We need a double-width electric care bed for the home. It's for one very heavy person who spends most of the day in it, plus a carer who washes, turns and hoists them. Narrow beds leave them no room to turn, and hospital beds look wrong in a bedroom, so this should look like furniture. Figure on 300 a year, in the middle of the market on price.

Safe working load is 300 kg, and the user will also drop down on the edge, sometimes near the foot. The mattress is fixed: 1,370 x 2,190 mm, 150 mm thick. The deck should go down to 300 mm so feet reach the floor, and up to at least 700 mm for the carer. It mustn't wander towards the wall as it rises. We want 10° of tilt either way, a backrest that reaches 60° and a knee bend of 30°, all powered. A hoist has to roll underneath, so leave 150 mm clear under the base. Keep the footprint within 1.7 x 2.5 m with the rails up. For small rooms it must also set up at least 150 mm shorter, without tools, on a shorter mattress. Two people carry it in as pieces, so I'd like 170 kg at most without the mattress.

Side rails follow IEC 60601-2-52: openings of 120 mm at most, top edge at least 220 mm above the mattress. They need soft padding that comes off for washing, and they must move out of the way so the user can get out. The carer releases a rail with one hand, with no more than 20 N. Moving parts shouldn't trap fingers (25 mm) or toes (120 mm). Supply is 230 V with an AS/NZS 3112 plug, and in a power cut the bed must still go down and flat. It gets rolled about, parked, and wiped down often.

# The design

## What the heavy user does to the bed

Two load cases matter. Lying down, 300 kg is spread over the deck. Sitting down hard, all of it lands on one edge near the foot, and I count 1.3 times the weight for that moment. The second case sizes the lift's steel.

The height limits shape the rest. At a 300 mm deck, the seat's frame, the base and a hoist's clearance all share the space underneath.

## Rising 400 mm from almost nothing

Telescopic columns under the deck would be tidy, but they don't fit. The seat's frame is 65 mm deep and the hoist needs 150 mm, so a column would have 85 mm to stand in and would then have to grow by 400 mm.

Swing arms fold nearly flat. Two pairs, 620 mm between pivots, hang from the middle of the upper frame and slope down towards the ends of the base. They run from 7° to 66°, which takes the deck from 306 to 800 mm. Each pair has its own drive, so running one alone tilts the bed.

If one pair were simply pinned to the base, the frame would travel 620 x (cos 7° – cos 66°), about 360 mm, along the room. So all the feet roll in tracks, and a 310 mm guide link joins the middle of each head arm to the base, directly below the upper pivot. A link of half the arm's length makes that pivot rise in a vertical line.

The tracks are channels, because at full height the rollers stand only about 400 mm from the middle. Somebody sitting at the foot would lift the head rollers off a plain rail.

## What the lift drives feel

The force peaks at the bottom. There the arm reaches 616 mm and the drive works on a lever of 237 mm, a ratio of 2.6. The user's 3 kN plus about 2 kN of frame, deck, rails and mattress gives 2.5 kN a pair, and 2.5 x 2.6 = 6.5 kN. I choose 8 kN self-locking drives with 310 mm of stroke.

A user on the edge just outside the foot rollers puts about 4.2 kN on that pair, so its drive must hold 10.9 kN. Sitting down hard makes that roughly 13.5 kN for a moment. The arms are therefore 30 x 50 x 3 tube, their cross tubes 60 x 60 x 4 and the frame's end cross tubes 80 x 40 x 4, all in S355. I estimate up to 318 MPa of the 355 available, still to be tested. IEC 60601-1 wants 2.5 against breaking, 470 / 2.5 = 188 MPa. Larger tubes would take finger room, and double walls give only about 1.6 times the strength, not 318 / 188 = 1.7, so tubes and slats need thicker walls in a stronger steel.

## A deck that bends and doesn't pinch

The deck has a fixed seat. Its hinged back, thigh and calf sections are made of 40 x 20 x 1.5 slats on pairs of beams. When flat, the hinged sections lie on rubber buffers that leave 26.5 mm between slats and side tubes, enough for a finger while the deck is unloaded. Beside each buffer a forked steel stop, 25 mm high, takes the slat once the rubber has given 1.5 mm. The back and calf beams end in a 60° bevel, because square ends would lie 6.5 mm above the end cross tubes.

The backrest's share of the user is 1,350 N at about 0.4 m from the hinge, or 537 Nm. Over the drive's 163 mm lever that is 3.3 kN, and about 4 kN with the section's own weight and the mattress, against a rating of 6 kN. It rises 70.6°. The thigh section rises 33.8°, and two plain stays carry the calf section along.

## Rails that go down without reaching the floor

A rail that slid straight down to the mattress's level would have to drop 221 mm. At the lowest deck its foot is only 144 mm up, so it would hit the floor. Mine folds along the bed as a parallelogram of eleven uprights.

The uprights are 20 mm thick at 135 mm pitch, which leaves 115 mm openings. The fold stops at 70°. There the uprights are 135 x sin 20° – 20 = 26 mm apart, and the handrail lies 72 mm below the mattress's top.

A sprung trigger near the handrail holds the rail up. Its spring pushes with about 13 N at 22 mm from the pivot, and the hand pulls at about 49 mm, so release starts near 6 N and ends near 10 N. The padded cover closes with four hook-and-loop straps. It must come off before the rail folds.

## Two lengths from one frame

Stocking two frames at 300 beds a year makes little sense. A 200 mm extension plugs into the side tubes, and the footboard plugs into either the extension or the frame. The spigots have 3 mm of play to each side for the scatter of the weldments. Hand screws from below press each spigot's top wall against its tube's, so tightening doesn't pull the board sideways.

## How 300 a year gets made

- **Frames, arms, base and deck:** stock tube, sawn and drilled, MIG welded in jigs and powder-coated. This asks for square cuts nearly everywhere, play at welded joints and vent holes in closed tubes. The base's cross tubes are also bent.
- **Lugs and levers:** laser-cut from 6 mm plate. Tracks are laser-cut and bent from 5 mm with a 5 mm inside radius. The deck's stops are cut from the same plate.
- **Rail clevises:** 22 a bed is 6,600 a year, which justifies stamping.
- **Uprights:** stainless tube, except the latch upright. That one is solid chromed S355, because it alone takes a push along the rail.
- **Handrail:** an aluminium profile, sawn and drilled.
- **Boards:** oak-faced 18 mm MDF, sawn and routed, with a 1 mm ABS edge.
- **Small plastics:** the handset hook is printed in PA12 and the trigger grip moulded in TPE.
- **Covers:** coated cloth over 10 mm foam, cut flat and sewn.

I buy the drives, the control box with its back-up battery, the handset, four 125 mm total-lock castors, pins, bushes, buffers and plugs.

## Order of assembly

1. Weld and coat the weldments, then fit castors to the base.
2. Run the arms' rollers into the tracks and bolt on the guide links.
3. Hang the deck sections, stays, deck drives and control box on the upper frame.
4. Lower the frame on to the arms, pin it and fit the lift drives.
5. Plug in the extension and footboard, tighten the hand screws and bolt on the headboard.
6. Bolt on the rails, built aside, then add mattress, covers and handset.

## Check against the brief

- **300 kg, spread:** met by calculation for the lift, 6.5 of 8 kN lying down and about 6.8 sitting up. The deck's buffers, rated 39 kg each, would run near their limit alone; the steel stops beside them share the load, and both are to be tested.
- **300 kg on the edge near the foot:** missed for lifting. The drive would need 10.9 kN, so from below about 510 mm the user must first move towards the middle. The steel misses its factor of 2.5 too, at 318 MPa against 188. Holding that load, and the steel's strength, the slats' above all, are to be tested. A deck buffer alone could then take far more than its rated 39 kg, so the steel stops beside the buffers take the rest, to be tested too. The lift still needs drives of 12 kN in the same length that hold 16 kN, nearly a fifth over the 13.5, to be tested with the thicker steel.
- **Mattress:** met only at the drawn sizes, with almost no play, 1,370 mm between the retainers and 2,191 mm from the foot posts to the tips of the headboard's bolts. The tolerances of frame and foam must be added up, and the retainers and boards set further apart to suit.
- **Lowest deck, 300 mm:** missed at 310. The arms reach 306, but the control box stops the lift where fingers need it. Going lower would use up the finger and toe room.
- **Highest deck, 700 mm:** met at 800.
- **No wandering:** met, the guided pivot rises vertically.
- **Tilt:** met only in the middle of the travel, where 10° is available with the deck's middle between about 510 and 720 mm. The control box stops the tilt at 12° and levels the bed on its way down. There is no mechanical tilt stop. A separate tilt switch must block any further tilting past 12° and still let the bed level.
- **Backrest and knee:** met, 70.6° and 33.8° against 60° and 30°.
- **150 mm under the base:** missed with the deck low. The side tubes clear 160 mm and the cross tubes, cranked down under the lift drives, 156, to be measured under load as the tyres give. The cross tubes are 40 x 20 x 3 laid flat, because round ones of 32 mm with the same top would clear only 156 + 20 – 32 = 144. The drives' levers hang down to about 75 mm above the floor, and they clear 150 only with the deck above about 425 mm, or higher once it sags under the user, to be worked out.
- **Footprint:** met, about 1.51 x 2.3 m with covers and handset, against 1.7 x 2.5 m.
- **Shorter set-up:** met, 203 mm against 150, without tools, for a mattress 1,987 mm long.
- **170 kg:** missed at 204, before thicker walls add to it. The high rails and the thick lift steel cost the most.
- **Carried in by two:** not shown. The welded upper frame alone is about 1.48 x 1.99 m over its brackets; each piece's weight and its way through a door must be worked out.
- **Rail openings and height:** met on paper, 115 mm (about 117 under the standard's test force) and 221 mm. With 1 mm to spare, the built height must be measured. A thicker mattress would need a higher rail. The rails' strength under the standard's forces isn't shown, and must be calculated and tested.
- **One-handed release:** missed with the cover on. Once it is off, the spring takes 6 to 10 of the 20 N allowed; the latch's friction comes on top and must be measured. The cover must leave the trigger free and fold with the rail.
- **Getting out:** met only with the cover off and the mattress unloaded, when the handrail folds to 72 mm below the mattress's top. If the edge sinks further under the user, the rail must fold lower.
- **Toes:** missed under the middle of the bed, where the drives' levers come down to about 75 mm. Under a spread load I estimate 127 mm below the rails; with everything on one edge that is to be tested. Contact strips under the levers must reverse the lift; at 20 mm thick they raise the deck height a hoist needs from 425 to about 460 mm.
- **Fingers:** missed in places. Some gaps at the hinges, drives, arms, stays and deck stops are under 25 mm, as are some that a rail passes while it folds. On buffers alone the deck's 26.5 mm could also drop below 25 under the user. The steel stops hold it at 25 beside the buffers; between them it is to be measured. With the deck at 306 mm, seat frame to base would be 25 mm under a spread load and 21 to 23 mm with everything on one edge. The control box therefore stops the lift at 310 mm, for 21 + 4 = 25, to be measured with the user on the edge. The other gaps need guards.
- **Supply and plug:** met for 230 V and the AS/NZS 3112 plug. Whether 8 A at 24 V runs both lift drives at full load isn't shown; the 12 kN drives' currents must be added up. **Power cut:** a battery is provided, to be tested.
- **Rolling and parking:** missed. With the user lying down it is (300 + 204 + 23) / 4 = 132 kg a castor on average and about 140 at the heavier end, rated 150 kg rolling, but on an uneven floor three may carry it all, 527 / 3 = 176 kg. Missed too when parked with the user on the edge near the foot: one castor then takes about 360 kg, rated 300 kg standing. It takes castors of the same height rated over 360 + 0.3 x 300 = 450 kg standing, and over 176 kg rolling, since thicker walls add to that.
- **Wiping down, and washing the covers:** coated steel and cloth, to be tested.
- **Looking like furniture:** oak-faced boards and cloth covers, for the buyer to judge.
- **Price:** not costed; parts and labour must be added up before release.

## Not yet safe under 300 kg

The model that follows doesn't yet have the thicker and stronger steel, the 12 kN lift drives, the heavier castors, the tilt switch, the contact strips, the finger guards or a cover that folds with its rail, and all of them hold up its release. Will the buyer accept a 310 mm lowest deck, over 204 kg, 10° of tilt only in the middle of the travel, and hoists only with the deck above at least 460 mm?

design.py (build123d, millimetres) builds the pieces and their assembly, and ends with product, the parts list, where each made piece names the folder of its shop programs. Its other words: bodies: what moves as one, the first standing still; joins: how the copies of a body hold; joints: a tree, each at 0 in the pose drawn; stops: copies that meet at the end of a range; loops: pins that close a linkage; springs: their two ends; cables: drawn only; order: each copy with the way it comes from, and how far; show: about six seconds of the product at work; in_place: wound, tied or threaded where it sits; carries: the load of its use; yearly: how many are made in a year; spec: the ratings, loads, sizes and flows of such a product; turn: leaves its place by turning. Part 1 of 3:

FILE: design.py
"""Double-width electric care bed: swing-arm lift with tilt, powered backrest and knee, folding rails under padded covers."""
from math import asin, atan2, cos, degrees, radians, sin, sqrt, tan

from build123d import *


# The bed: y runs from foot to head, with 0 in the middle of the base
FOOT, HEAD = -1220, 1020  # outer faces of the boards
DECK = 600  # height of the deck as it stands; its drives reach from 306 to 800, the control box stops it at 310, and sagging under the full load still leaves a finger 25 over the base and a toe 120 under the rails
MATTRESS_W, MATTRESS_L, MATTRESS_H, MATTRESS_R = 1370, 2190, 150, 22

# Boards
BOARD_W, BOARD_H, BOARD_T = 1390, 435, 18
ARCH_R, SHOULDER_R, HEEL_R, BAND_T, BAND_GAP = 2400, 45, 6, 1, 0.5
BOARD_BOLT_X, BOARD_BOLT_Z, BOARD_BOLT_PITCH, BOARD_HOLE = 671, 64, 80, 7
BOARD_Z, HEADBOARD_RISE = DECK - 119, 105
POST, POST_L, POST_END = (40, 40, 6), 220, 15  # angle
HOOK_X, HOOK_T, HOOK_W, HOOK_TIP_W, HOOK_DROP, HOOK_RISE = 130, 3, 27, 19, 40, 30
HOOK_SCREW_X, HOOK_SCREW_Z, HOOK_PANEL = 7, 21, (12, 26, 0.6)
HANDSET, HANDSET_TOP = (46, 22, 180), 37  # hangs behind the headboard

# Steel sections: wide, high, wall
BASE_TUBE = (50, 40, 2)
TRACK = (50, 30, 5)  # a channel, bent with an inside radius of one thickness
TRACK_UPPER = 24  # its upper flange is the shorter, so that the guide link's screw head sinks past it at the lowest height
ARM_TUBE, ARM_CROSS = (30, 50, 3), (60, 60, 4)  # with the end cross tubes they bear the whole user, who sits down near the foot at the lowest height
FRAME_TUBE, SPIGOT = (30, 60, 2), (20, 55, 2)  # precision tube to EN 10305-5; a spigot has 3 to each side for the weldments' scatter
END_CROSS, SEAT_CROSS, ANCHOR_TUBE = (80, 40, 4), (60, 40, 2), (60, 40, 2.5)
BEAM, BACK_BEAM, THIGH_TORQUE, BACK_TORQUE = (20, 40, 2), (20, 40, 2.5), (40, 40, 2), (40, 40, 2.5)
SLAT, FIXED_SLAT = (40, 20, 1.5), (40, 25, 1)
RAIL_TUBE, RAIL_ANGLE, STAY_ANGLE, BRACKET_ANGLE = (30, 30, 2), (50, 75, 8), (40, 40, 3), (50, 50, 8)
LINK_BAR, LINK_TAIL, RIM_T, PLATE_T, CAP_T, VENT, M8_HOLE = (8, 25), 15, 3, 6, 3, 4, 9

# Base
CASTOR_X, CASTOR_Y, CASTOR_H, CASTOR_D, CASTOR_W, CASTOR_TRAIL = 568, 800, 160, 125, 32, 42
CASTOR_SWIVEL = (137, 187, 90, 90)
BASE_END, BASE_Z = CASTOR_Y + 35, CASTOR_H + BASE_TUBE[1] / 2
BASE_IN = CASTOR_X - BASE_TUBE[0] / 2
CROSS_TUBE, CROSS_RISE = (40, 20, 3), 6  # laid flat, and above the middle of the base tubes, it clears 156 over the floor
CROSS_Y, CROSS_R, CROSS_ANGLE, CROSS_END, CROSS_SLOPE = BASE_END - 23, 80, 14, 48, 64
TRACK_FROM, TRACK_TO, TRACK_Z = 365, 780, CASTOR_H + TRACK[0] / 2
BOSS_D, BOSS_L, BOSS_PROUD, WELD_PLAY = 22, 38, 4, 0.25

# Pivots: ISO 2341 pins, and ISO 7379 shoulder screws at the links and stays, in flanged bushes
PIN, PIN_HOLE, FORK_HOLE, SHOULDER_D, SHOULDER_L = 12, 12.2, 12.4, 10, 10
BUSH_D, BUSH_L, LINK_BUSH_D, LINK_BUSH_L, BUSH_FLANGE = 14, 9, 12, 7, 1
SHORT_PIN, MIDDLE_PIN, LONG_PIN, WIDE_PIN, PIN_END, SPLIT_HOLE, WASHER_T = 50, 55, 60, 65, 5.5, 3.2, 2.5
SLEEVE_D, DECK_SLEEVE, ARM_SLEEVE, END_PLAY = 20, 24, 34, 1
FORK, ARM_FORK = DECK_SLEEVE + 2 * BUSH_FLANGE + END_PLAY, ARM_SLEEVE + 2 * BUSH_FLANGE + END_PLAY
FLOAT = {-1: 0, 1: 5}  # the left forks locate arms and deck; the right ones are wider, for the weldments' scatter
LUG_BASE, LUG_REACH, LUG_OFFSET, EYE_R = 36, 40, 5, 15
TAIL = 25  # tube beyond a pivot

# Upper frame: its side tubes lie a buffer's height under the moving deck, which leaves a finger over 25
BUFFER_D, BUFFER_TIP_D, BUFFER_H, BUFFER_THREAD, BUFFER_STUD, BUFFER_PLATE = 30, 25.2, 20, 8, 20, 2
WELD_NUT_H, WELD_NUT_HOLE = 6.5, 10.5  # DIN 929 M8
STOP_H, STOP_SUNK, STOP_GAP, STOP_T = 25, 15, 14, 5  # above and below the top of the side tube; the gap clears the buffer
FRAME_X, FRAME_TOP, SEAT_TOP = 673, DECK - SLAT[1] - BUFFER_H - WELD_NUT_H, DECK - FIXED_SLAT[1]
FRAME_Z, FRAME_LOW = FRAME_TOP - FRAME_TUBE[1] / 2, FRAME_TOP - FRAME_TUBE[1]
CROSS_Z, END_Z = SEAT_TOP - SEAT_CROSS[1] / 2, FRAME_LOW + END_CROSS[1] / 2
FRAME_IN, FRAME_OUT = FRAME_X - FRAME_TUBE[0] / 2, FRAME_X + FRAME_TUBE[0] / 2
POST_FOOT, FRAME_HEAD = FOOT + BOARD_T + POST[2], HEAD - BOARD_T - POST[2]
SEAT_END, END_FACE = 100, 904  # faces of the cross tubes that carry the lugs
SEAT_Y, END_Y = SEAT_END - SEAT_CROSS[0] / 2, END_FACE + END_CROSS[0] / 2
SEAT_PLATE, BRACKET_L, BRACKET_HOLE = (2 * SEAT_END + 16, 80, PLATE_T), 50, 34

# Extension: it plugs into the frame, and the footboard into either
EXTENSION_L, SPIGOT_L, SPIGOT_SUNK, SPIGOT_NOSE, WELD_ROOM = 200, 135, 55, 8, 3
EXTENSION_FOOT = POST_FOOT + WELD_ROOM
FRAME_FOOT = EXTENSION_FOOT + EXTENSION_L + WELD_ROOM
SPIGOT_Z = FRAME_TOP - FRAME_TUBE[2] - SPIGOT[1] / 2
PACKER = (SPIGOT_SUNK, 50, 3)
KNOB_IN, KNOB_STUD, SPIGOT_HOLE = 50, 70, 14  # the hole leaves a spigot its play to the sides
KNOB_REACH = FRAME_TUBE[1] - FRAME_TUBE[2] - SPIGOT[2]  # from the tube's underside to the screw's tip
EXTENSION_Y, EXTENSION_SLAT = EXTENSION_FOOT + EXTENSION_L / 2, (30, 45, 1.5)

# Lift: guide links half as long as the head arms keep the rise vertical
HINGE_Y, ARM_Z = SEAT_END + LUG_REACH, CROSS_Z - LUG_OFFSET
ARM_L, ARM_CROSS_AT, LIFT_TIP = 620, 240, (294, -124)
LIFT_EYE, LIFT_LAP = (35, 31), 40  # the drive's rear pin from the middle of its tube's side; the lug's length on top of that tube
LOWEST, TILT, TILT_FROM = 310, 12, 30  # a lower deck would leave a finger under 25 over the base; the bed tilts only while both drives are so far out, which keeps 120 of toe room under it
ARM_X = BASE_IN - 2 * BOSS_L - SHOULDER_L + BOSS_L / 2
ARM_SLOPE = degrees(asin((ARM_Z - TRACK_Z) / ARM_L))
ARM_CROSS_X, ARM_CROSS_Z = ARM_X + ARM_TUBE[0] / 2 - CAP_T, -(ARM_TUBE[1] + ARM_CROSS[1]) / 2
ROLLER_D, ROLLER_W, ROLLER_EDGE, ROLLER_ROOM, JOURNAL_D, ROLLER_BORE = 38.5, 20, 1.5, 4, 15.8, 16
ROLLER_X = BASE_IN - TRACK[2] - ROLLER_ROOM - ROLLER_W
AXLE_L = ROLLER_X - ARM_X + BOSS_L / 2
LIFT_DRIVE, BACK_DRIVE, KNEE_DRIVE = (476, 310), (370, 200), (270, 60)  # pin to pin drawn in, stroke

# Deck
BEAM_Z, SLAT_Z = DECK - SLAT[1] - BEAM[1] / 2, DECK - SLAT[1] / 2
SLAT_L, RIM_X = MATTRESS_W - 2 * RIM_T, (MATTRESS_W - RIM_T) / 2
BACK_SLATS = [HINGE_Y + 67 + 118 * k for k in range(7)]  # the first stays over 25 from the seat as it rises, the last from the corner posts
THIGH_SLATS = [-HINGE_Y - 45 - 116 * k for k in range(3)]
THIGH_L = 340
KNEE_Y = -HINGE_Y - THIGH_L
CALF_SLATS = [KNEE_Y - 67 - 92 * k for k in range(5)]
BACK_L, CALF_L = BACK_SLATS[-1] + SLAT[0] / 2 - HINGE_Y, KNEE_Y - CALF_SLATS[-1] + SLAT[0] / 2
BEAM_BEVEL = 60  # back and calf beams run out under the middle of their last slats, which leaves a finger over 25 above the end cross tubes
BACK_CUT, CALF_CUT = [length - SLAT[0] / 2 - BEAM[1] / 2 * tan(radians(BEAM_BEVEL)) for length in (BACK_L, CALF_L)]  # where the bevel crosses the beam's axis
BACK_TORQUE_AT, THIGH_TORQUE_AT = sum(BACK_SLATS[:2]) / 2 - HINGE_Y, -sum(THIGH_SLATS[:2]) / 2 - HINGE_Y
BUFFERS = (CALF_SLATS[3], THIGH_SLATS[-1], BACK_SLATS[2], BACK_SLATS[-2])
BACK_X, THIGH_X, BACK_DRIVE_X = 390, 230, 315
CALF_X = THIGH_X + FORK / 2 + WASHER_T + BEAM[0] / 2
# The strokes end at 70 and 33 degrees, which keeps 90 between the backrest and the line from its hinge to the knee
BACK_TIP, KNEE_TIP = (-100, -145), (48, -140)  # from the hinge, along the section and up; the backrest turns without sliding back
ANCHOR_Z, ANCHOR_L = SEAT_TOP - SEAT_CROSS[1] - LUG_REACH, 255
STAY_L, STAY_X, STAY_DROP, STAY_BRACKET_L = 250, 638, 25, 36
RETAINER_D, RETAINER_W, RETAINER_H, RETAINER_R = 8, 110, 90, 20

# Control box with its back-up battery, and leads
CONTROL_BOX, CONTROL_X, CONTROL_SCREW_X, CONTROL_PILOT = (290, 110, 65), -255, 110, 3.8
FLANGE_T, SOCKET_L, GLAND = 4, 10, (40, 80, 0)
SOCKETS = [(-CONTROL_BOX[0] / 2, y) for y in (-33, -11, 11, 33)] + [(CONTROL_BOX[0] / 2, y) for y in (-11, 11)]
LEAD_D, BUNDLE_D, CLIP_T, CLIP_W, CLIP_TAB, CLIP_PILOT = 6, 13, 1.2, 10, 8, 2.8
BUNDLE_CLIPS, FOOT_CLIPS = (250, 540, 800), (-220, -500, -780)  # y, under the left side tube
CORD_CLIPS, LIFT_CLIPS, SEAT_CLIP = (-640, -600), (-500, -250, 150), 150  # x, under the cross tubes

# Side rails, under the covers
RAIL_X, RAIL_TOP = 730, DECK + MATTRESS_H + 221  # IEC 60601-2-52: 220 above the mattress, and over 25 from the moving deck
UPRIGHT_D, UPRIGHT_WALL, UPRIGHT_L, UPRIGHT_TAIL = 20, 2, 445, 14
UPRIGHT_PITCH, FOLD = 135, 70  # the openings stay under 120 when the test cone bows them; folded, the rail lies 72 under the mattress's top, and its uprights leave a finger 25 between them
UPRIGHTS = [-390 + UPRIGHT_PITCH * k for k in range(11)]  # the last stays within 60 of the headboard, with the rail's play; the latch folds down short of the corner post of a footboard that is plugged into the frame
RAIL_MOUNTS, RAIL_MOUNT_L, RAIL_BOLT_PITCH = [y + UPRIGHT_PITCH / 2 for y in (UPRIGHTS[1], UPRIGHTS[-3])], 100, 70
CLEVIS_T, CLEVIS_IN, CLEVIS_L, CLEVIS_H, CLEVIS_R, CLEVIS_EAR_R, CLEVIS_PILOT = 3, 21, 24, 22, 3, 8, 5
CLEVIS_OUT, LOW_RIVET, LOW_HOLE, RIVET, RIVET_HOLE = CLEVIS_IN + 2 * CLEVIS_T, 8, 8.3, 6, 6.2
RAIL_ENDS = (UPRIGHTS[0] - 30, UPRIGHTS[-1] + 30)
TOP_PIVOT = RAIL_TOP - 40
LOW_PIVOT = TOP_PIVOT - UPRIGHT_L
RAIL_SEAT = LOW_PIVOT - CLEVIS_H  # top of the rail tube, which hangs below the frame
TOP_BAR, TOP_BAR_FOOT, TOP_BAR_HEAD = (30, 20, 2), 130, 25
TOP_BAR_Z, FLANGES = RAIL_TOP - TOP_BAR[1] / 2 - TOP_PIVOT, CLEVIS_IN + 2 * TOP_BAR[2]
# The latch, measured from the top pivot of the latch upright
TRIGGER_PIVOT, TRIGGER_T, TRIGGER_SWING, CHEEK_T = (-62, -60), 8, 22, 2
HUB_D, HUB_L = 10, FLANGES - 0.6
KEEPER_L, KEEPER_W, KEEPER_T, KEEPER_WINDOW, LATCH_PLAY = 37, 22, 5, (-30, -15, 11), 1
BLOCK, BLOCK_TOP, TOE = (48, FLANGES, 20), -108, (-14, -92.3)
LATCH_RIVETS = [(0, 0), (TRIGGER_PIVOT[0], 0), TRIGGER_PIVOT, (-20, BLOCK_TOP - 9), (-49, BLOCK_TOP - 9)]
SPRING_Y, SPRING_SEAT, SPRING_D, SPRING_WIRE, SPRING_FREE = -40, -80, 11.5, 1, 37
GRIP_WALL, GRIP_L, GRIP_DRAFT, TANG_H, TANG_END, TANG_Z, BARB = 3, 33, 1, 12, -125, -38, 0.6  # one hand spans 87 from handrail to grip

COVER_FOOT, COVER_L, COVER_BAYS, MOUTH = -740, 1730, 5, 30  # over a mouth at each end the cloth closes on the lining
PAD_L, PAD_T, PAD_R = COVER_L - 2 * MOUTH, 10, 10
BAY_L, COVER_IN, SKIN_T = PAD_L / COVER_BAYS, 20, 2
WELT_TOP, COVER_SLOPE, BELLY, TUCK, PAD_END, HEM = 50, 8, -160, -200, -260, -290  # from the rail's top
GATHERS = ((0.1, 6), (0.15, 9), (0.5, 9), (0.15, 9), (0.1, 6))  # along one bay: share of its length, bulge
OUTER_PANEL, LINING = (COVER_L, WELT_TOP - HEM, SKIN_T), (COVER_L, -HEM - 15, 1)
TIE_W, TIE_T, TIE_R, TIE_LOOP = 30, 2, 3, 8
TIES = (COVER_FOOT + MOUTH + TIE_W, *[y + UPRIGHT_PITCH / 2 for y in UPRIGHTS[::4]])

SIDES = (-1, 1)
CORNERS = [(x, y) for y in SIDES for x in SIDES]
UP, DOWN = Rot(90, 0, 0), Rot(-90, 0, 0)
ON = (Align.CENTER, Align.CENTER, Align.MIN)
UNDER = (Align.CENTER, Align.CENTER, Align.MAX)


# ---------- Stock that several pieces are cut from; every length lies along x ----------
def tube(section, start, end, holes=(), below=(), above=()):
    """Rectangular tube; holes go right across, those below and above through one wall only; each is (x, diameter)."""
    wide, high, wall = section
    with BuildPart() as stock:
        with BuildSketch(Plane.YZ.offset(start)):
            RectangleRounded(wide, high, 2 * wall)
            RectangleRounded(wide - 2 * wall, high - 2 * wall, wall, mode=Mode.SUBTRACT)
        extrude(amount=end - start)
        for x, d in holes:
            with Locations(Pos(x, 0, 0) * UP):
                Hole(d / 2)
        for side, row in ((UNDER, below), (ON, above)):
            for x, d in row:
                with Locations((x, 0, 0)):
                    Cylinder(d / 2, high, align=side, mode=Mode.SUBTRACT)
    return stock.part


def vented(section, half):
    """A tube that is welded shut at both ends has a hole that lets the air out."""
    return tube(section, -half, half, below=[(half - 60, VENT)])


def flat(section, start, end, holes=()):
    with BuildPart() as stock:
        with BuildSketch(Plane.YZ.offset(start)):
            Rectangle(*section)
        extrude(amount=end - start)
        for x, d in holes:
            with Locations(Pos(x, 0, 0) * UP):
                Hole(d / 2)
    return stock.part


def angle(section, length, holes, drop, d):
    """Angle with its corner on the x axis, and holes in the upright leg."""
    wide, high, wall = section
    with BuildPart() as stock:
        with BuildSketch(Plane.YZ):
            Polygon((0, 0), (wide, 0), (wide, wall), (wall, wall), (wall, high), (0, high), align=None)
        extrude(amount=length / 2, both=True)
        with Locations(*[Pos(x, 0, drop) * UP for x in holes]):
            Hole(d / 2)
    return stock.part


def cut_flat(size, corner):
    with BuildPart() as piece:
        with BuildSketch():
            RectangleRounded(size[0], size[1], corner)
        extrude(amount=size[2] / 2, both=True)
    return piece.part


def bent(line, thickness, radius, length):
    """Sheet whose middle follows a line of (y, z) corners, each bent with that inside radius."""
    with BuildPart() as sheet:
        with BuildSketch(Plane.YZ):
            with BuildLine():
                FilletPolyline(*line, radius=radius + thickness / 2)
            trace(line_width=thickness)
        extrude(amount=length / 2, both=True)
    return sheet.part


def bushing(d, length, bore, edge=0.5):
    with BuildPart() as turned:
        Cylinder(d / 2, length, align=UNDER)
        chamfer(turned.edges().filter_by(GeomType.CIRCLE), edge)
        Hole(bore / 2)
    return turned.part


def lever(section, tip, corner=3):
    """A plate that is welded all round a square tube at the origin, and carries a drive's pin at its tip."""
    side, play = section[0], 0.6
    with BuildPart() as plate:
        with BuildSketch():
            Circle(0.9 * side)
            with Locations(tip):
                Circle(EYE_R)
            make_hull()
            with Locations((0, play / 2)):
                RectangleRounded(side + play, side + play, corner, mode=Mode.SUBTRACT)
            with Locations(tip):
                Circle(FORK_HOLE / 2, mode=Mode.SUBTRACT)
        extrude(amount=PLATE_T / 2, both=True)
    return plate.part


# ---------- Boards ----------
def board_outline(inset):
    with BuildSketch(mode=Mode.PRIVATE) as outline:
        with Locations((0, BOARD_H - ARCH_R)):
            Circle(ARCH_R - inset)
        with Locations((0, inset)):
            Rectangle(BOARD_W - 2 * inset, 2 * BOARD_H, align=(Align.CENTER, Align.MIN), mode=Mode.INTERSECT)
        fillet(outline.vertices().group_by(Axis.Y)[-1], SHOULDER_R - inset)
        fillet(outline.vertices().group_by(Axis.Y)[0], HEEL_R - inset)
    return outline.sketch


def make_board():
    with BuildPart() as board:
        extrude(board_outline(BAND_T), BOARD_T, dir=(0, 0, 1))
        with Locations((0, BOARD_BOLT_Z, BOARD_T)):
            with GridLocations(2 * BOARD_BOLT_X, BOARD_BOLT_PITCH, 2, 2):
                Hole(BOARD_HOLE / 2)
    return board.part


def make_edge_band():
    with BuildPart() as band:
        with BuildSketch():
            add(board_outline(0))
            add(board_outline(BAND_T), mode=Mode.SUBTRACT)
            Rectangle(BAND_GAP, 4 * BAND_T, mode=Mode.SUBTRACT)  # the ends meet under the board
        extrude(amount=BOARD_T)
    return band.part


def make_corner_post():
    """Both legs are tapped M6, so that one piece serves all four corners."""
    inset = BOARD_W / 2 - BOARD_BOLT_X
    holes = (POST_L / 2 - POST_END, POST_L / 2 - POST_END - BOARD_BOLT_PITCH)
    with BuildPart() as post:
        add(angle(POST, POST_L, holes, inset, 6))
        with Locations(*[(x, inset, POST[2]) for x in holes]):
            Hole(3)
    return post.part

def make_handset_hook():
    """Its origin lies on the rear top edge of the headboard."""
    front = -BOARD_T - HOOK_T
    with BuildPart() as hook:
        with BuildSketch(Plane.YZ) as side:
            Polygon((0, 0), (0, HOOK_RISE), (-HOOK_T, HOOK_RISE), (-HOOK_T, 2 * HOOK_T), (front - 1, 2 * HOOK_T), (front - 1, -HOOK_DROP),
                    (-BOARD_T - 1, -HOOK_DROP), (-BOARD_T - 1, 0), align=None)
            fillet(side.vertices().group_by(Axis.X)[0].sort_by(Axis.Y)[-1], 7)
            fillet(side.vertices().filter_by(lambda v: abs(v.X + HOOK_T) + abs(v.Y - 2 * HOOK_T) < 0.01), 6)
        extrude(amount=HOOK_W / 2, both=True)
        with BuildSketch(Plane.XZ) as face:
            Polygon((-HOOK_W / 2, HOOK_RISE), (-HOOK_W / 2, 0), (-HOOK_TIP_W / 2, -HOOK_DROP), (HOOK_TIP_W / 2, -HOOK_DROP), (HOOK_W / 2, 0), (HOOK_W / 2, HOOK_RISE), align=None)
            fillet(face.vertices().group_by(Axis.Y)[0] + face.vertices().group_by(Axis.Y)[-1], 4)
        extrude(amount=-2 * front, mode=Mode.INTERSECT)
        with BuildSketch(Plane.XZ.offset(1 - front)):  # sunk panel on the tongue
            with Locations((0, -HOOK_DROP / 2 + HOOK_T)):
                RectangleRounded(*HOOK_PANEL[:2], 2)
        extrude(amount=-HOOK_PANEL[2], mode=Mode.SUBTRACT)
        with Locations(*[Pos(x * HOOK_SCREW_X, 0, HOOK_SCREW_Z) * UP for x in SIDES]):
            Hole(1.7)
    return hook.part


# ---------- Base ----------
def make_base_tube():
    with BuildPart() as side:
        add(tube(BASE_TUBE, -BASE_END, BASE_END))
        with GridLocations(2 * CASTOR_Y, 0, 2, 1):
            Hole((BOSS_D + WELD_PLAY) / 2)
    return side.part


def make_base_cross_tube():
    """Cranked down, so that the lift drive passes over it."""
    bend = CROSS_R * tan(radians(CROSS_ANGLE / 2))
    high, slope = BASE_IN - CROSS_END - bend, CROSS_SLOPE + 2 * bend
    low, drop = high - slope * cos(radians(CROSS_ANGLE)), slope * sin(radians(CROSS_ANGLE))
    with BuildPart() as cross:
        with BuildLine(Plane.XZ):
            FilletPolyline((-BASE_IN, 0), (-high, 0), (-low, -drop), (low, -drop), (high, 0), (BASE_IN, 0), radius=CROSS_R)
        with BuildSketch(Plane.YZ.offset(-BASE_IN)):
            RectangleRounded(CROSS_TUBE[0], CROSS_TUBE[1], 2 * CROSS_TUBE[2])
            RectangleRounded(CROSS_TUBE[0] - 2 * CROSS_TUBE[2], CROSS_TUBE[1] - 2 * CROSS_TUBE[2], CROSS_TUBE[2], mode=Mode.SUBTRACT)
        sweep()
        with Locations((0, 0, -drop)):
            Cylinder(VENT / 2, CROSS_TUBE[1], align=UNDER, mode=Mode.SUBTRACT)
    return cross.part

def track_section():
    wide, deep, wall = TRACK
    half = (wide - wall) / 2
    return [(-half, TRACK_UPPER), (-half, wall / 2), (half, wall / 2), (half, deep)], wall, wall, TRACK_TO - TRACK_FROM


def make_track():
    return bent(*track_section())


def make_castor_boss():
    return bushing(BOSS_D, BASE_TUBE[1] + BOSS_PROUD, 12)  # tapped M12 for the castor's stem


def make_tapped_boss():
    return bushing(BOSS_D, BOSS_L, 8)  # tapped M8


def make_guide_link():
    return flat(LINK_BAR, -LINK_TAIL, ARM_L / 2 + LINK_TAIL, [(0, LINK_BUSH_D), (ARM_L / 2, LINK_BUSH_D)])


# ---------- Lift arms ----------
def make_lift_arm():
    return tube(ARM_TUBE, -TAIL, ARM_L + TAIL, [(0, SLEEVE_D + WELD_PLAY), (ARM_L, BOSS_D + WELD_PLAY)])


def make_guided_arm():
    return tube(ARM_TUBE, -TAIL, ARM_L + TAIL, [(0, SLEEVE_D + WELD_PLAY), (ARM_L / 2, BOSS_D + WELD_PLAY), (ARM_L, BOSS_D + WELD_PLAY)])


def make_arm_cross_tube():
    return vented(ARM_CROSS, ARM_CROSS_X)


def make_arm_cross_cap():
    """It keeps the tube square where the arm takes its torque."""
    return cut_flat((ARM_CROSS[0] - ARM_CROSS[2], ARM_CROSS[1] - ARM_CROSS[2], CAP_T), 4)


def make_lift_lever():
    return lever(ARM_CROSS, (LIFT_TIP[0] - ARM_CROSS_AT, LIFT_TIP[1] - ARM_CROSS_Z), corner=2 * ARM_CROSS[2] - 1)


def make_arm_sleeve():
    return bushing(SLEEVE_D, ARM_SLEEVE, BUSH_D)


def make_stub_axle():
    with BuildPart() as axle:
        Cylinder(BOSS_D / 2, AXLE_L, align=UNDER)
        Cylinder(JOURNAL_D / 2, ROLLER_W - 1, align=ON)
        chamfer(axle.edges().group_by(Axis.Z)[0] + axle.edges().group_by(Axis.Z)[-1], 1)
    return axle.part


def make_roller():
    return bushing(ROLLER_D, ROLLER_W, ROLLER_BORE, ROLLER_EDGE)


# ---------- Upper frame and extension ----------
def make_frame_tube():
    bosses = [(y + k * RAIL_BOLT_PITCH / 2, BOSS_D + WELD_PLAY) for y in RAIL_MOUNTS for k in SIDES]
    return tube(FRAME_TUBE, FRAME_FOOT, FRAME_HEAD, bosses,
                [(FRAME_FOOT + KNOB_IN, WELD_NUT_HOLE), *[(y, CLIP_PILOT) for y in BUNDLE_CLIPS + FOOT_CLIPS]], [(y, WELD_NUT_HOLE) for y in BUFFERS])


def make_end_cross_tube():
    return tube(END_CROSS, -FRAME_IN, FRAME_IN, below=[(x, 3) for x in CORD_CLIPS + LIFT_CLIPS])  # tapped M3


def make_seat_cross_tube():
    half = FRAME_IN - PLATE_T
    return tube(SEAT_CROSS, -half, half, below=[(SEAT_CLIP, CLIP_PILOT), *[(CONTROL_X + k * CONTROL_SCREW_X, CONTROL_PILOT) for k in SIDES]])


def make_seat_plate():
    """It joins both seat tubes, which must pass over the base, to a side tube that lies lower."""
    return cut_flat(SEAT_PLATE, 4)


def make_frame_bracket():
    """Tapped M8, for the foot of a calf stay or for the buffer on which a rail folds down."""
    return angle(BRACKET_ANGLE, BRACKET_L, [0], BRACKET_HOLE, 8)


def make_anchor_tube():
    return tube(ANCHOR_TUBE, 0, ANCHOR_L)


def make_anchor_bridge():
    """It shares the back drive's moment between both seat tubes."""
    return vented(ANCHOR_TUBE, SEAT_END - SEAT_CROSS[0])


def make_lug():
    with BuildPart() as lug:
        with BuildSketch():
            Rectangle(8, LUG_BASE, align=(Align.MIN, Align.CENTER))
            with Locations((LUG_REACH, LUG_OFFSET)):
                Circle(EYE_R)
            make_hull()
            with Locations((LUG_REACH, LUG_OFFSET)):
                Circle(FORK_HOLE / 2, mode=Mode.SUBTRACT)
        extrude(amount=PLATE_T / 2, both=True)
    return lug.part


def make_lift_lug():
    """It is welded to the side and the top of an end cross tube."""
    with BuildPart() as lug:
        with BuildSketch():
            with Locations((-LIFT_LAP, -LUG_BASE / 2)):
                Rectangle(LIFT_LAP + 8, (LUG_BASE + END_CROSS[1]) / 2 + 8, align=Align.MIN)
            with Locations(LIFT_EYE):
                Circle(EYE_R)
            make_hull()
            Rectangle(*END_CROSS[:2], align=(Align.MAX, Align.CENTER), mode=Mode.SUBTRACT)
            with Locations(LIFT_EYE):
                Circle(FORK_HOLE / 2, mode=Mode.SUBTRACT)
        extrude(amount=PLATE_T / 2, both=True)
    return lug.part


def make_extension_tube():
    return tube(FRAME_TUBE, 0, EXTENSION_L, below=[(KNOB_IN, WELD_NUT_HOLE)])


def make_extension_slat():
    return vented(EXTENSION_SLAT, SLAT_L / 2)


def make_extension_rim():
    half = SEAT_Y + EXTENSION_SLAT[0] / 2
    return flat((RIM_T, EXTENSION_SLAT[1]), -half, half)


def spigot(start):
    """A hand screw passes up through its bottom wall, so that it can't pull out, and clamps its top wall against that of the tube round it."""
    return tube(SPIGOT, start, SPIGOT_L, below=[(WELD_ROOM + KNOB_IN, SPIGOT_HOLE)])


def make_board_spigot():
    return spigot(0)


def make_extension_spigot():
    return spigot(-SPIGOT_SUNK)


def make_spigot_packer():
    """Driven in flush on each side of a spigot's sunk end, where the thin walls give a little, it fills the gap for the weld round the extension tube's mouth."""
    return cut_flat(PACKER, 2)


def make_fixed_slat():
    return vented(FIXED_SLAT, SLAT_L / 2)


def make_fixed_rim():
    half = SEAT_Y + FIXED_SLAT[0] / 2
    return flat((RIM_T, FIXED_SLAT[1]), -half, half)


def make_deck_stop():
    """Its two prongs stand beside a buffer and take the slat's edges once the rubber has given; the origin is level with the top of the side tube."""
    with BuildPart() as stop:
        with BuildSketch():
            with Locations((0, -STOP_SUNK)):
                Rectangle(SLAT[0], STOP_SUNK + STOP_H, align=(Align.CENTER, Align.MIN))
            Rectangle(STOP_GAP, 2 * STOP_H, align=(Align.CENTER, Align.MIN), mode=Mode.SUBTRACT)
        extrude(amount=STOP_T / 2, both=True)
    return stop.part


def make_mattress_retainer():
    with BuildPart() as hoop:
        with BuildLine(Plane.XZ):
            FilletPolyline((-RETAINER_W / 2, 0), (-RETAINER_W / 2, RETAINER_H), (RETAINER_W / 2, RETAINER_H), (RETAINER_W / 2, 0), radius=RETAINER_R)
        with BuildSketch():
            with Locations((-RETAINER_W / 2, 0)):
                Circle(RETAINER_D / 2)
        sweep()
    return hoop.part


# ---------- Deck ----------
def make_slat():
    return vented(SLAT, SLAT_L / 2)


def rim(slats):
    half = (abs(slats[-1] - slats[0]) + SLAT[0]) / 2
    return flat((RIM_T, SLAT[1]), -half, half)


def make_back_rim():
    return rim(BACK_SLATS)


def make_thigh_rim():
    return rim(THIGH_SLATS)


def make_calf_rim():
    return rim(CALF_SLATS)


def bevel(cut):
    """The face of a beam's free end; its z points out of the beam, and down."""
    return Pos(cut, 0, 0) * Rot(0, 90 + BEAM_BEVEL, 0)


def bevelled_beam(section, length, cut, hole):
    with BuildPart() as beam:
        add(tube(section, -TAIL, length, [(0, hole)]))
        split(bisect_by=Plane(bevel(cut)), keep=Keep.BOTTOM)
    return beam.part


def make_back_beam():
    return bevelled_beam(BACK_BEAM, BACK_L, BACK_CUT, SLEEVE_D + WELD_PLAY)


def make_thigh_beam():
    return tube(BEAM, -TAIL, THIGH_L + TAIL, [(0, SLEEVE_D + WELD_PLAY), (THIGH_L, SLEEVE_D + WELD_PLAY)])


def make_calf_beam():
    return bevelled_beam(BEAM, CALF_L, CALF_CUT, FORK_HOLE)


def make_beam_cap():
    """It closes the bevelled end of a back or calf beam."""
    wide, high, wall = BEAM
    return cut_flat(((high - wall) / cos(radians(BEAM_BEVEL)), wide - wall, CAP_T), 4)


def make_back_torque_tube():
    return vented(BACK_TORQUE, BACK_X - BACK_BEAM[0] / 2)


def make_thigh_torque_tube():
    return vented(THIGH_TORQUE, THIGH_X - BEAM[0] / 2)


def make_back_lever():
    return lever(BACK_TORQUE, (BACK_TIP[0] - BACK_TORQUE_AT, BACK_TIP[1]))


def make_knee_lever():
    return lever(THIGH_TORQUE, (KNEE_TIP[0] - THIGH_TORQUE_AT, KNEE_TIP[1]))


def make_deck_sleeve():
    return bushing(SLEEVE_D, DECK_SLEEVE, BUSH_D)


def make_calf_stay():
    return flat(LINK_BAR, -LINK_TAIL, STAY_L + LINK_TAIL, [(0, LINK_BUSH_D), (STAY_L, LINK_BUSH_D)])


def make_stay_bracket():
    return angle(STAY_ANGLE, STAY_BRACKET_L, [0], STAY_DROP, 8.2)


# ---------- Side rails ----------
def make_rail_tube():
    return tube(RAIL_TUBE, *RAIL_ENDS)


def make_rail_mount():
    return angle(RAIL_ANGLE, RAIL_MOUNT_L, [k * RAIL_BOLT_PITCH / 2 for k in SIDES], FRAME_Z - RAIL_SEAT, M8_HOLE)


def make_clevis():
    with BuildPart() as clevis:
        with BuildSketch(Plane.YZ) as section:
            Rectangle(CLEVIS_OUT, 2 * CLEVIS_H, align=(Align.CENTER, Align.MIN))
            fillet(section.vertices().group_by(Axis.Y)[0], CLEVIS_R + CLEVIS_T)
            offset(amount=-CLEVIS_T, mode=Mode.SUBTRACT)
        extrude(amount=CLEVIS_L / 2, both=True)
        with BuildSketch(Plane.XZ) as ear:
            Rectangle(CLEVIS_L, CLEVIS_H + CLEVIS_L / 2, align=(Align.CENTER, Align.MIN))
            fillet(ear.vertices().group_by(Axis.Y)[-1], CLEVIS_EAR_R)
            with Locations((0, CLEVIS_H)):
                Circle(LOW_HOLE / 2, mode=Mode.SUBTRACT)
        extrude(amount=CLEVIS_OUT, both=True, mode=Mode.INTERSECT)
        Hole(CLEVIS_PILOT / 2, CLEVIS_H)
    return clevis.part


def upright_bar(bore):
    with BuildPart() as upright:
        with BuildSketch(Plane.YZ.offset(-UPRIGHT_TAIL)):
            Circle(UPRIGHT_D / 2)
            if bore:
                Circle(bore / 2, mode=Mode.SUBTRACT)
        extrude(amount=UPRIGHT_L + 2 * UPRIGHT_TAIL)
        for x, d in ((0, LOW_HOLE), (UPRIGHT_L, RIVET_HOLE)):
            with Locations(Pos(x, 0, 0) * UP):
                Hole(d / 2)
    return upright.part


def make_upright():
    return upright_bar(UPRIGHT_D - 2 * UPRIGHT_WALL)


def make_latch_upright():
    """Solid steel, chromed, because it alone takes a push along the rail."""
    return upright_bar(0)


def make_top_bar():
    """A hollow handrail with two flanges that take the uprights; the origin is the top pivot of the latch upright."""
    wide, high, wall = TOP_BAR
    with BuildPart() as bar:
        with BuildSketch(Plane.YZ.offset(-TOP_BAR_FOOT)):
            with Locations((0, -UPRIGHT_TAIL)):
                with GridLocations(CLEVIS_IN + wall, 0, 2, 1):
                    Rectangle(wall, TOP_BAR_Z + UPRIGHT_TAIL, align=(Align.CENTER, Align.MIN))
            with Locations((0, TOP_BAR_Z)):
                RectangleRounded(wide, high, 2 * wall)
                RectangleRounded(wide - 2 * wall, high - 2 * wall, wall, mode=Mode.SUBTRACT)
        extrude(amount=TOP_BAR_FOOT + UPRIGHTS[-1] - UPRIGHTS[0] + TOP_BAR_HEAD)
        with Locations(*[Pos(x, 0, 0) * UP for x in [TRIGGER_PIVOT[0]] + [y - UPRIGHTS[0] for y in UPRIGHTS]]):
            Hole(RIVET_HOLE / 2)
    return bar.part


def make_latch_cheek():
    bottom, edge = BLOCK_TOP - BLOCK[2], UPRIGHT_TAIL
    with BuildPart() as cheek:
        with BuildSketch() as outline:
            Polygon((edge, edge), (TRIGGER_PIVOT[0] - edge, edge), (TRIGGER_PIVOT[0] - edge, bottom), (-UPRIGHT_D / 2, bottom), (edge, -edge), align=None)
            fillet(outline.vertices(), 8)
            with Locations(*LATCH_RIVETS):
                Circle(RIVET_HOLE / 2, mode=Mode.SUBTRACT)
        extrude(amount=CHEEK_T / 2, both=True)
    return cheek.part


def make_stop_block():
    """Stops the latch upright when it is vertical, seats the spring, limits the trigger both ways, and lands on a buffer when the rail folds."""
    with BuildPart() as block:
        with Locations((-UPRIGHT_D / 2, 0, BLOCK_TOP)):
            Box(*BLOCK, align=(Align.MAX, Align.CENTER, Align.MAX))
        with Locations(*[Pos(y, 0, z) * UP for y, z in LATCH_RIVETS[-2:]]):
            Hole(RIVET_HOLE / 2)
        with Locations((SPRING_Y, 0, BLOCK_TOP)):
            Hole(2.5)  # tapped M5 for the screw that centres the spring
    return block.part


def make_trigger():
    """The tooth stands in the keeper's window; the keeper rides over its ramp as the rail comes up, and the slope behind its point draws the rail home."""
    y, z = TRIGGER_PIVOT
    tooth, throat, heel = KEEPER_WINDOW[0] + LATCH_PLAY, z - (KEEPER_T + LATCH_PLAY) / 2, -UPRIGHT_D / 2 - BLOCK[0]
    crank = TANG_END + GRIP_L
    with BuildPart() as trigger:
        with BuildSketch():
            Polygon((TANG_END, TANG_Z + TANG_H / 2), (TANG_END, TANG_Z - TANG_H / 2), (crank, TANG_Z - TANG_H / 2), (y - 16, z - 6), (y - 8, z - 18), (heel - 8, BLOCK_TOP - 8), (heel, BLOCK_TOP - 8),
                    (heel, SPRING_SEAT), (SPRING_Y - 2.2, SPRING_SEAT), (SPRING_Y - 1.8, SPRING_SEAT - 4), (SPRING_Y + 1.8, SPRING_SEAT - 4), (SPRING_Y + 2.2, SPRING_SEAT),
                    (SPRING_Y + 9, SPRING_SEAT), (TOE[0] - 3, TOE[1]), TOE, (TOE[0] + 1.5, z - 14), (tooth + 3, z + 4.5), (tooth + 2, z + 4.5), (tooth, z + 2), (tooth, throat),
                    (-KEEPER_L - 4, throat), (y + 10, z + 12), (y - 8, z + 12), (crank + 6, TANG_Z + TANG_H / 2), align=None)
            with Locations((TANG_END + 12, TANG_Z), (TANG_END + 22, TANG_Z)):  # barbs that keep the grip on
                Polygon((0, -TANG_H / 2 - BARB), (0, TANG_H / 2 + BARB), (-4, TANG_H / 2), (-4, -TANG_H / 2), align=None)
            with Locations(TRIGGER_PIVOT):
                Circle((HUB_D + 0.2) / 2, mode=Mode.SUBTRACT)
        extrude(amount=TRIGGER_T / 2, both=True)
    return trigger.part

def make_trigger_hub():
    """It keeps the trigger in the middle, and brings its load to the ends of the rivet."""
    return bushing(HUB_D, HUB_L, RIVET_HOLE, 0.3)


def make_keeper():
    near, far, wide = KEEPER_WINDOW
    with BuildPart() as keeper:
        with BuildSketch() as outline:
            with Locations((-6, 0)):
                Rectangle(KEEPER_L - 6, KEEPER_W, align=(Align.MAX, Align.CENTER))
            fillet(outline.vertices().group_by(Axis.X)[0], 3)
            Circle(UPRIGHT_D / 2, mode=Mode.SUBTRACT)
            with Locations(((near + far) / 2, 0)):
                RectangleRounded(far - near, wide, 1, mode=Mode.SUBTRACT)
        extrude(amount=KEEPER_T / 2, both=True)
    return keeper.part


def make_trigger_grip():
    """It stretches over the barbs of the tang."""
    with BuildPart() as grip:
        with BuildSketch():
            RectangleRounded(TANG_H + 2 * GRIP_WALL, TRIGGER_T + 2 * GRIP_WALL, GRIP_WALL + 1)
        extrude(amount=GRIP_L, taper=GRIP_DRAFT)
        fillet(grip.edges().group_by(Axis.Z)[-1], 2)
        with BuildSketch():
            Rectangle(TANG_H, TRIGGER_T)
        extrude(amount=GRIP_L - GRIP_WALL, taper=GRIP_DRAFT / 2, mode=Mode.SUBTRACT)
    return grip.part


def make_trigger_spring():
    with BuildPart() as spring:
        Cylinder(SPRING_D / 2, SPRING_SEAT - BLOCK_TOP, align=ON)
        Hole(SPRING_D / 2 - SPRING_WIRE)
    return spring.part


# ---------- Rail covers: x along the rail, y outward, z up from the rail's top ----------
def seam_line(pad, bulge, skin):
    """The inner panel from the welt, over the pad, down to the hem; skin 0 is its back, SKIN_T its face."""
    slope, radius = radians(COVER_SLOPE), PAD_R + pad + bulge + skin
    x, flat_x, hem_x = -COVER_IN - pad - bulge - skin, -COVER_IN - pad - skin, -COVER_IN - skin
    shoulder = -PAD_R - 0.7 * bulge + radius * tan(radians(45) - slope / 2)
    belly, tuck, pad_end, hem_seam = BELLY - skin * bulge / 40, TUCK - skin * bulge / 40, PAD_END - skin * pad / 20, HEM + 10 - skin * pad / 20
    with BuildLine(mode=Mode.PRIVATE) as line:
        FilletPolyline((COVER_IN - skin, WELT_TOP), (COVER_IN - skin, shoulder + (COVER_IN - skin - x) * tan(slope)), (x, shoulder), (x, belly), radius=[5 - skin, radius])
        Spline((x, belly), (flat_x, tuck), tangents=[(0, -1), (0, -1)])
        Line((flat_x, tuck), (flat_x, pad_end))
        Spline((flat_x, pad_end), (hem_x, hem_seam), tangents=[(0, -1), (0, -1)])
        Line((hem_x, hem_seam), (hem_x, HEM))
    return line.wire()


def stretch_of_cloth(rows, length):
    """A length of the inner panel, lofted through rows of (pad, bulge) at even steps."""
    with BuildPart() as cloth:
        for k, row in enumerate(rows):
            lines = [seam_line(*row, skin) for skin in (0, SKIN_T)]
            with BuildSketch(Plane.YZ.offset(k * length / (len(rows) - 1))):
                with BuildLine():
                    add(lines)
                    for end in (0, -1):
                        Line(*[line.vertices().sort_by(Axis.Y)[end] for line in lines])
                make_face()
        loft(clean=False)
    return cloth.solid()


def gathered(stretch):
    """The bays with their gathers, between the two mouths."""
    mouth, x, folds = Pos(-COVER_L / 2, 0, 0) * stretch([(0, 0), (PAD_T, 0)], MOUTH), -PAD_L / 2, []
    for share, bulge in GATHERS:
        fold = stretch([(PAD_T, 0), (PAD_T, bulge), (PAD_T, 0)], share * BAY_L)
        folds += [Pos(x + k * BAY_L, 0, 0) * fold for k in range(COVER_BAYS)]
        x += share * BAY_L
    return mouth.fuse(*folds, mouth.mirror(Plane.YZ), glue=True)


def make_inner_panel():
    """Cut flat, and gathered as it is drawn over the pad and sewn."""
    return gathered(stretch_of_cloth)


def make_outer_panel():
    return cut_flat(OUTER_PANEL, 3)

def make_cover_lining():
    return cut_flat(LINING, 3)


def pad_section():
    """One sheet of foam lies over the handrail and down the side toward the sleeper."""
    inside = -COVER_IN - PAD_T / 2
    return [(COVER_IN - 5, PAD_T / 2), (inside, PAD_T / 2), (inside, PAD_END)], PAD_T, PAD_R, PAD_L


def make_cover_pad():
    return bent(*pad_section())


def tie_section():
    """A hook-and-loop strap: sewn to the inner panel with a loop, it passes between two uprights and closes on the outer panel."""
    outside, low = COVER_IN + SKIN_T + TIE_T / 2, HEM - TIE_T / 2 - TIE_R
    inside = -outside - PAD_T
    loop = [(inside - TIE_LOOP * out, TUCK - TIE_LOOP * down) for out, down in ((0, 0), (0, 1), (1, 2), (1, 4), (0, 5))]
    return [*loop, (inside, low), (outside, low), (outside, TUCK)], TIE_T, TIE_R, TIE_W


def make_cover_tie():
    return bent(*tie_section())


# ---------- Bought parts ----------
def make_castor_stem():
    with BuildPart() as stem:
        Cylinder(24, 4, align=UNDER)
        Cylinder(6, 16, align=UNDER)
        Cylinder(6, 25, align=ON)  # M12
    return stem.part


def make_castor_fork():
    axle = (CASTOR_TRAIL, CASTOR_D / 2 - CASTOR_H)
    with BuildPart() as fork:
        with BuildSketch(Plane.XZ) as leg:  # swept leg
            with BuildLine():
                Polyline((-28, -26), (-28, -4.2), (24, -4.2), (24, -16), (8, -40), (axle[0] + 13, axle[1] + 6))
                ThreePointArc((axle[0] + 13, axle[1] + 6), (axle[0] + 9, axle[1] - 11), (axle[0] - 9, axle[1] - 11))
                Spline((axle[0] - 9, axle[1] - 11), (-18, -58), (-28, -26))
            make_face()
        extrude(amount=24, both=True)
        with BuildSketch(Plane.XZ):  # cheek that carries the brake
            with BuildLine():
                Polyline((axle[0] + 13, axle[1] + 6), (0, -40), (20, -16), (60, -22), (70, -27))
                Spline((70, -27), (56, -56), (axle[0] + 13, axle[1] + 6))
            make_face()
        extrude(amount=22, both=True)
        with BuildSketch():
            Circle(28)
            Rectangle(100, 56, align=(Align.MIN, Align.CENTER))
        extrude(amount=-CASTOR_H, mode=Mode.INTERSECT)
        with Locations((0, 0, -4.2)):
            Cylinder(28, 16, align=UNDER)
        with BuildSketch(Plane.XZ):
            with Locations(axle):
                Circle(CASTOR_D / 2 + 4)
            with Locations((29, 0)):
                Rectangle(60, 40, align=(Align.MIN, Align.MAX))
        extrude(amount=18, both=True, mode=Mode.SUBTRACT)
        with Locations(Pos(axle[0], 0, axle[1]) * UP):
            Cylinder(11, 53)  # axle caps
            Cylinder(11, 36, mode=Mode.SUBTRACT)
            Cylinder(4, 36)
        with Locations(*[Pos(x, y * 22, -30) for x in (38, 59) for y in SIDES]):
            Sphere(3.5)  # brake rivets
        Cylinder(6.1, 16.2, align=UNDER, mode=Mode.SUBTRACT)
    return fork.part


def make_castor_pedal():
    with BuildPart() as pedal:
        with BuildSketch(Plane.XZ) as side:
            Polygon((29, -6), (29, -28), (62, -30), (96, -42), (104, -18), (66, -8), align=None)
            fillet(side.vertices().sort_by(Axis.X)[2:], 4)
        extrude(amount=18, both=True)
    return pedal.part


def make_castor_wheel():
    with BuildPart() as wheel:
        with Locations(Pos(CASTOR_TRAIL, 0, CASTOR_D / 2 - CASTOR_H) * UP):
            Cylinder(48, CASTOR_W - 2)
            Cylinder(40, 35.6)  # thread guards
            Cylinder(4.1, 36, mode=Mode.SUBTRACT)
    return wheel.part


def make_castor_tyre():
    with BuildPart() as tyre:
        with Locations(Pos(CASTOR_TRAIL, 0, CASTOR_D / 2 - CASTOR_H) * UP):
            Cylinder(CASTOR_D / 2, CASTOR_W)
            fillet(tyre.edges().filter_by(GeomType.CIRCLE), 11)
            Cylinder(48, CASTOR_W, mode=Mode.SUBTRACT)
    return tyre.part


def drive_eye():
    with BuildPart() as eye:
        with BuildSketch(Plane.XZ):
            Circle(14)
            Rectangle(19, 28, align=(Align.MIN, Align.CENTER))
            Circle(PIN_HOLE / 2, mode=Mode.SUBTRACT)
        extrude(amount=(FORK - END_PLAY) / 2, both=True)
    return eye.part


def make_drive(size):
    """An actuator's housing: rear pin at the origin, rod along x, motor beside it."""
    with BuildPart() as housing:
        with BuildSketch(Plane.YZ.offset(18)):
            with Locations((23, 0)):
                SlotCenterToCenter(46, 52)
        extrude(amount=45)
        with BuildSketch(Plane.YZ.offset(63)):
            with Locations((46, 0)):
                Circle(21)
        extrude(amount=92)
        with BuildSketch(Plane.YZ.offset(63)):
            Circle(19)
            Circle(12.65, mode=Mode.SUBTRACT)
        extrude(amount=size[0] - 98)
        with Locations(Pos(GLAND) * DOWN):
            Cylinder(5, 14, align=UNDER)
        add(drive_eye())
    return housing.part


def make_drive_rod(size):
    with BuildPart() as rod:
        with BuildSketch(Plane.YZ.offset(63)):
            Circle(12.5)
        extrude(amount=size[0] - 63 - 18)
        with Locations(Pos(size[0], 0, 0) * Rot(0, 0, 180)):
            add(drive_eye())
    return rod.part


def make_control_box():
    long, wide, high = CONTROL_BOX
    with BuildPart() as box:
        Box(long, wide, high, align=UNDER)
        fillet(box.edges().filter_by(Axis.Z), 8)
        Box(long, 2 * SEAT_Y + 24, FLANGE_T, align=UNDER)
        with GridLocations(2 * CONTROL_SCREW_X, 2 * SEAT_Y, 2, 2):
            Hole(2.75)
        with Locations(*[Pos(x, y, -high / 2) * Rot(0, 90, 0) for x, y in SOCKETS]):
            Cylinder(8, 2 * SOCKET_L)
    return box.part


def make_handset():
    with BuildPart() as handset:
        with Locations((0, 0, HANDSET_TOP)):
            Box(*HANDSET, align=(Align.CENTER, Align.MIN, Align.MAX))
        fillet(handset.edges().filter_by(Axis.Y), 7)
        with BuildSketch(Plane.XZ.offset(-HANDSET[1])):  # up and down for height, tilt, back and knee
            with Locations((0, HANDSET_TOP - 80)):
                with GridLocations(20, 26, 2, 4):
                    Circle(7)
        extrude(amount=-1)
        with Locations(*[Pos(x * HOOK_SCREW_X, 0, HOOK_SCREW_Z) * UP for x in SIDES]):
            Hole(1.1, 10)
    return handset.part


def make_mains_plug():
    """AS/NZS 3112, two flat pins."""
    with BuildPart() as plug:
        Box(36, 40, 24, align=(Align.CENTER, Align.MIN, Align.MIN))
        fillet(plug.edges().filter_by(Axis.Y), 8)
        with Locations(*[Pos(x * 6.85, 40, 12) * Rot(0, -x * 30, 0) for x in SIDES]):
            Box(1.6, 17, 6.35, align=(Align.CENTER, Align.MIN, Align.CENTER))
    return plug.part


def make_mattress(start, end):
    """One length of the mattress, between two folds."""
    with BuildPart() as mattress:
        with Locations((0, (FOOT + HEAD) / 2, 0)):
            Box(MATTRESS_W, MATTRESS_L, MATTRESS_H, align=ON)
        fillet(mattress.edges(), MATTRESS_R)
        with BuildSketch(Plane.YZ):
            with Locations((start, 0)):
                Rectangle(end - start, MATTRESS_H, align=Align.MIN)
            if KNEE_Y in (start, end):
                with Locations((KNEE_Y, BEAM_Z - DECK)):
                    Circle(MATTRESS_H + DECK - BEAM_Z - 2, mode=Mode.ADD if start == KNEE_Y else Mode.SUBTRACT)
        extrude(amount=MATTRESS_W, both=True, mode=Mode.INTERSECT)
    return mattress.part


def make_plug(section, cap=2.5, taper=0):
    wide, high, wall = section
    with BuildPart() as plug:
        with BuildSketch(Plane.YZ):
            RectangleRounded(wide, high, 2 * wall)
        extrude(amount=cap, taper=taper)
        with BuildSketch(Plane.YZ):
            RectangleRounded(wide - 2 * wall, high - 2 * wall, wall)
            Rectangle(wide - 2 * wall - 5, high - 2 * wall - 5, mode=Mode.SUBTRACT)
        extrude(amount=-13)
    return plug.part


def make_clip(d):
    """A nylon P-clip, closed round its leads: the screw at the origin, the loop along x."""
    with BuildPart() as clip:
        with BuildSketch(Plane.YZ):
            with Locations((-CLIP_W / 2, 0)):
                Rectangle(CLIP_W / 2 + CLIP_TAB + d / 2, 2 * CLIP_T, align=Align.MIN)
            with Locations((CLIP_TAB + d / 2, CLIP_T + d / 2)):
                Circle(d / 2 + CLIP_T)
                Circle(d / 2, mode=Mode.SUBTRACT)
        extrude(amount=CLIP_W / 2, both=True)
        Hole(1.85)
    return clip.part


def make_bush(shaft, d, length):
    with BuildPart() as bush:
        Cylinder(d / 2 + 3, BUSH_FLANGE, align=ON)
        Cylinder(d / 2, length - BUSH_FLANGE, align=UNDER)
        Hole(shaft / 2 + 0.05)
    return bush.part


def make_ring(d, bore, high):
    with BuildPart() as ring:
        Cylinder(d / 2, high, align=ON)
        Hole(bore / 2)
    return ring.part


def make_clevis_pin(length):
    with BuildPart() as pin:
        Cylinder(PIN / 2, length, align=UNDER)
        Cylinder(10, 4, align=ON)
        chamfer(pin.edges().group_by(Axis.Z)[0] + pin.edges().group_by(Axis.Z)[-1], 1)
        with Locations(Pos(0, 0, PIN_END - length) * UP):
            Hole(SPLIT_HOLE / 2)
    return pin.part


def make_split_pin():
    """It lies along y through a pin whose axis is z, with its legs opened."""
    with BuildPart() as split:
        with BuildSketch():
            SlotCenterToCenter(PIN + 2, 2.8, rotation=90)
            with Locations((0, PIN / 2 + 3.2)):
                Circle(2.8)
                Circle(1.4, mode=Mode.SUBTRACT)
            for side in SIDES:
                with Locations(Pos(0, -PIN / 2 - 1.2) * Rot(0, 0, side * 60 - 90)):
                    Rectangle(9, 1.4, align=(Align.MIN, Align.CENTER))
        extrude(amount=0.7, both=True)
    return split.part


def make_socket_screw(d, length, head, high, key, shoulder=0):
    """A round head with a hexagon socket; a shoulder screw seats at the foot of its shoulder."""
    with BuildPart() as screw:
        with Locations((0, 0, shoulder)):
            Cylinder(head / 2, high, align=ON)
        chamfer(screw.edges().group_by(Axis.Z)[-1], 0.6)
        Cylinder(d / 2, length, align=UNDER)
        if shoulder:
            Cylinder(SHOULDER_D / 2, shoulder, align=ON)
        with BuildSketch(Plane.XY.offset(shoulder + high)):
            RegularPolygon(key / 2, 6, major_radius=False)
        extrude(amount=-0.7 * key, mode=Mode.SUBTRACT)
    return screw.part


def make_pan_screw(d, length, head, high):
    with BuildPart() as screw:
        Cylinder(head / 2, high, align=ON)
        fillet(screw.edges().group_by(Axis.Z)[-1], high / 2)
        with Locations((0, 0, high)):
            Box(head / 2, d / 5, high, mode=Mode.SUBTRACT)
            Box(d / 5, head / 2, high, mode=Mode.SUBTRACT)
        Cylinder(d / 2, length, align=UNDER)
    return screw.part
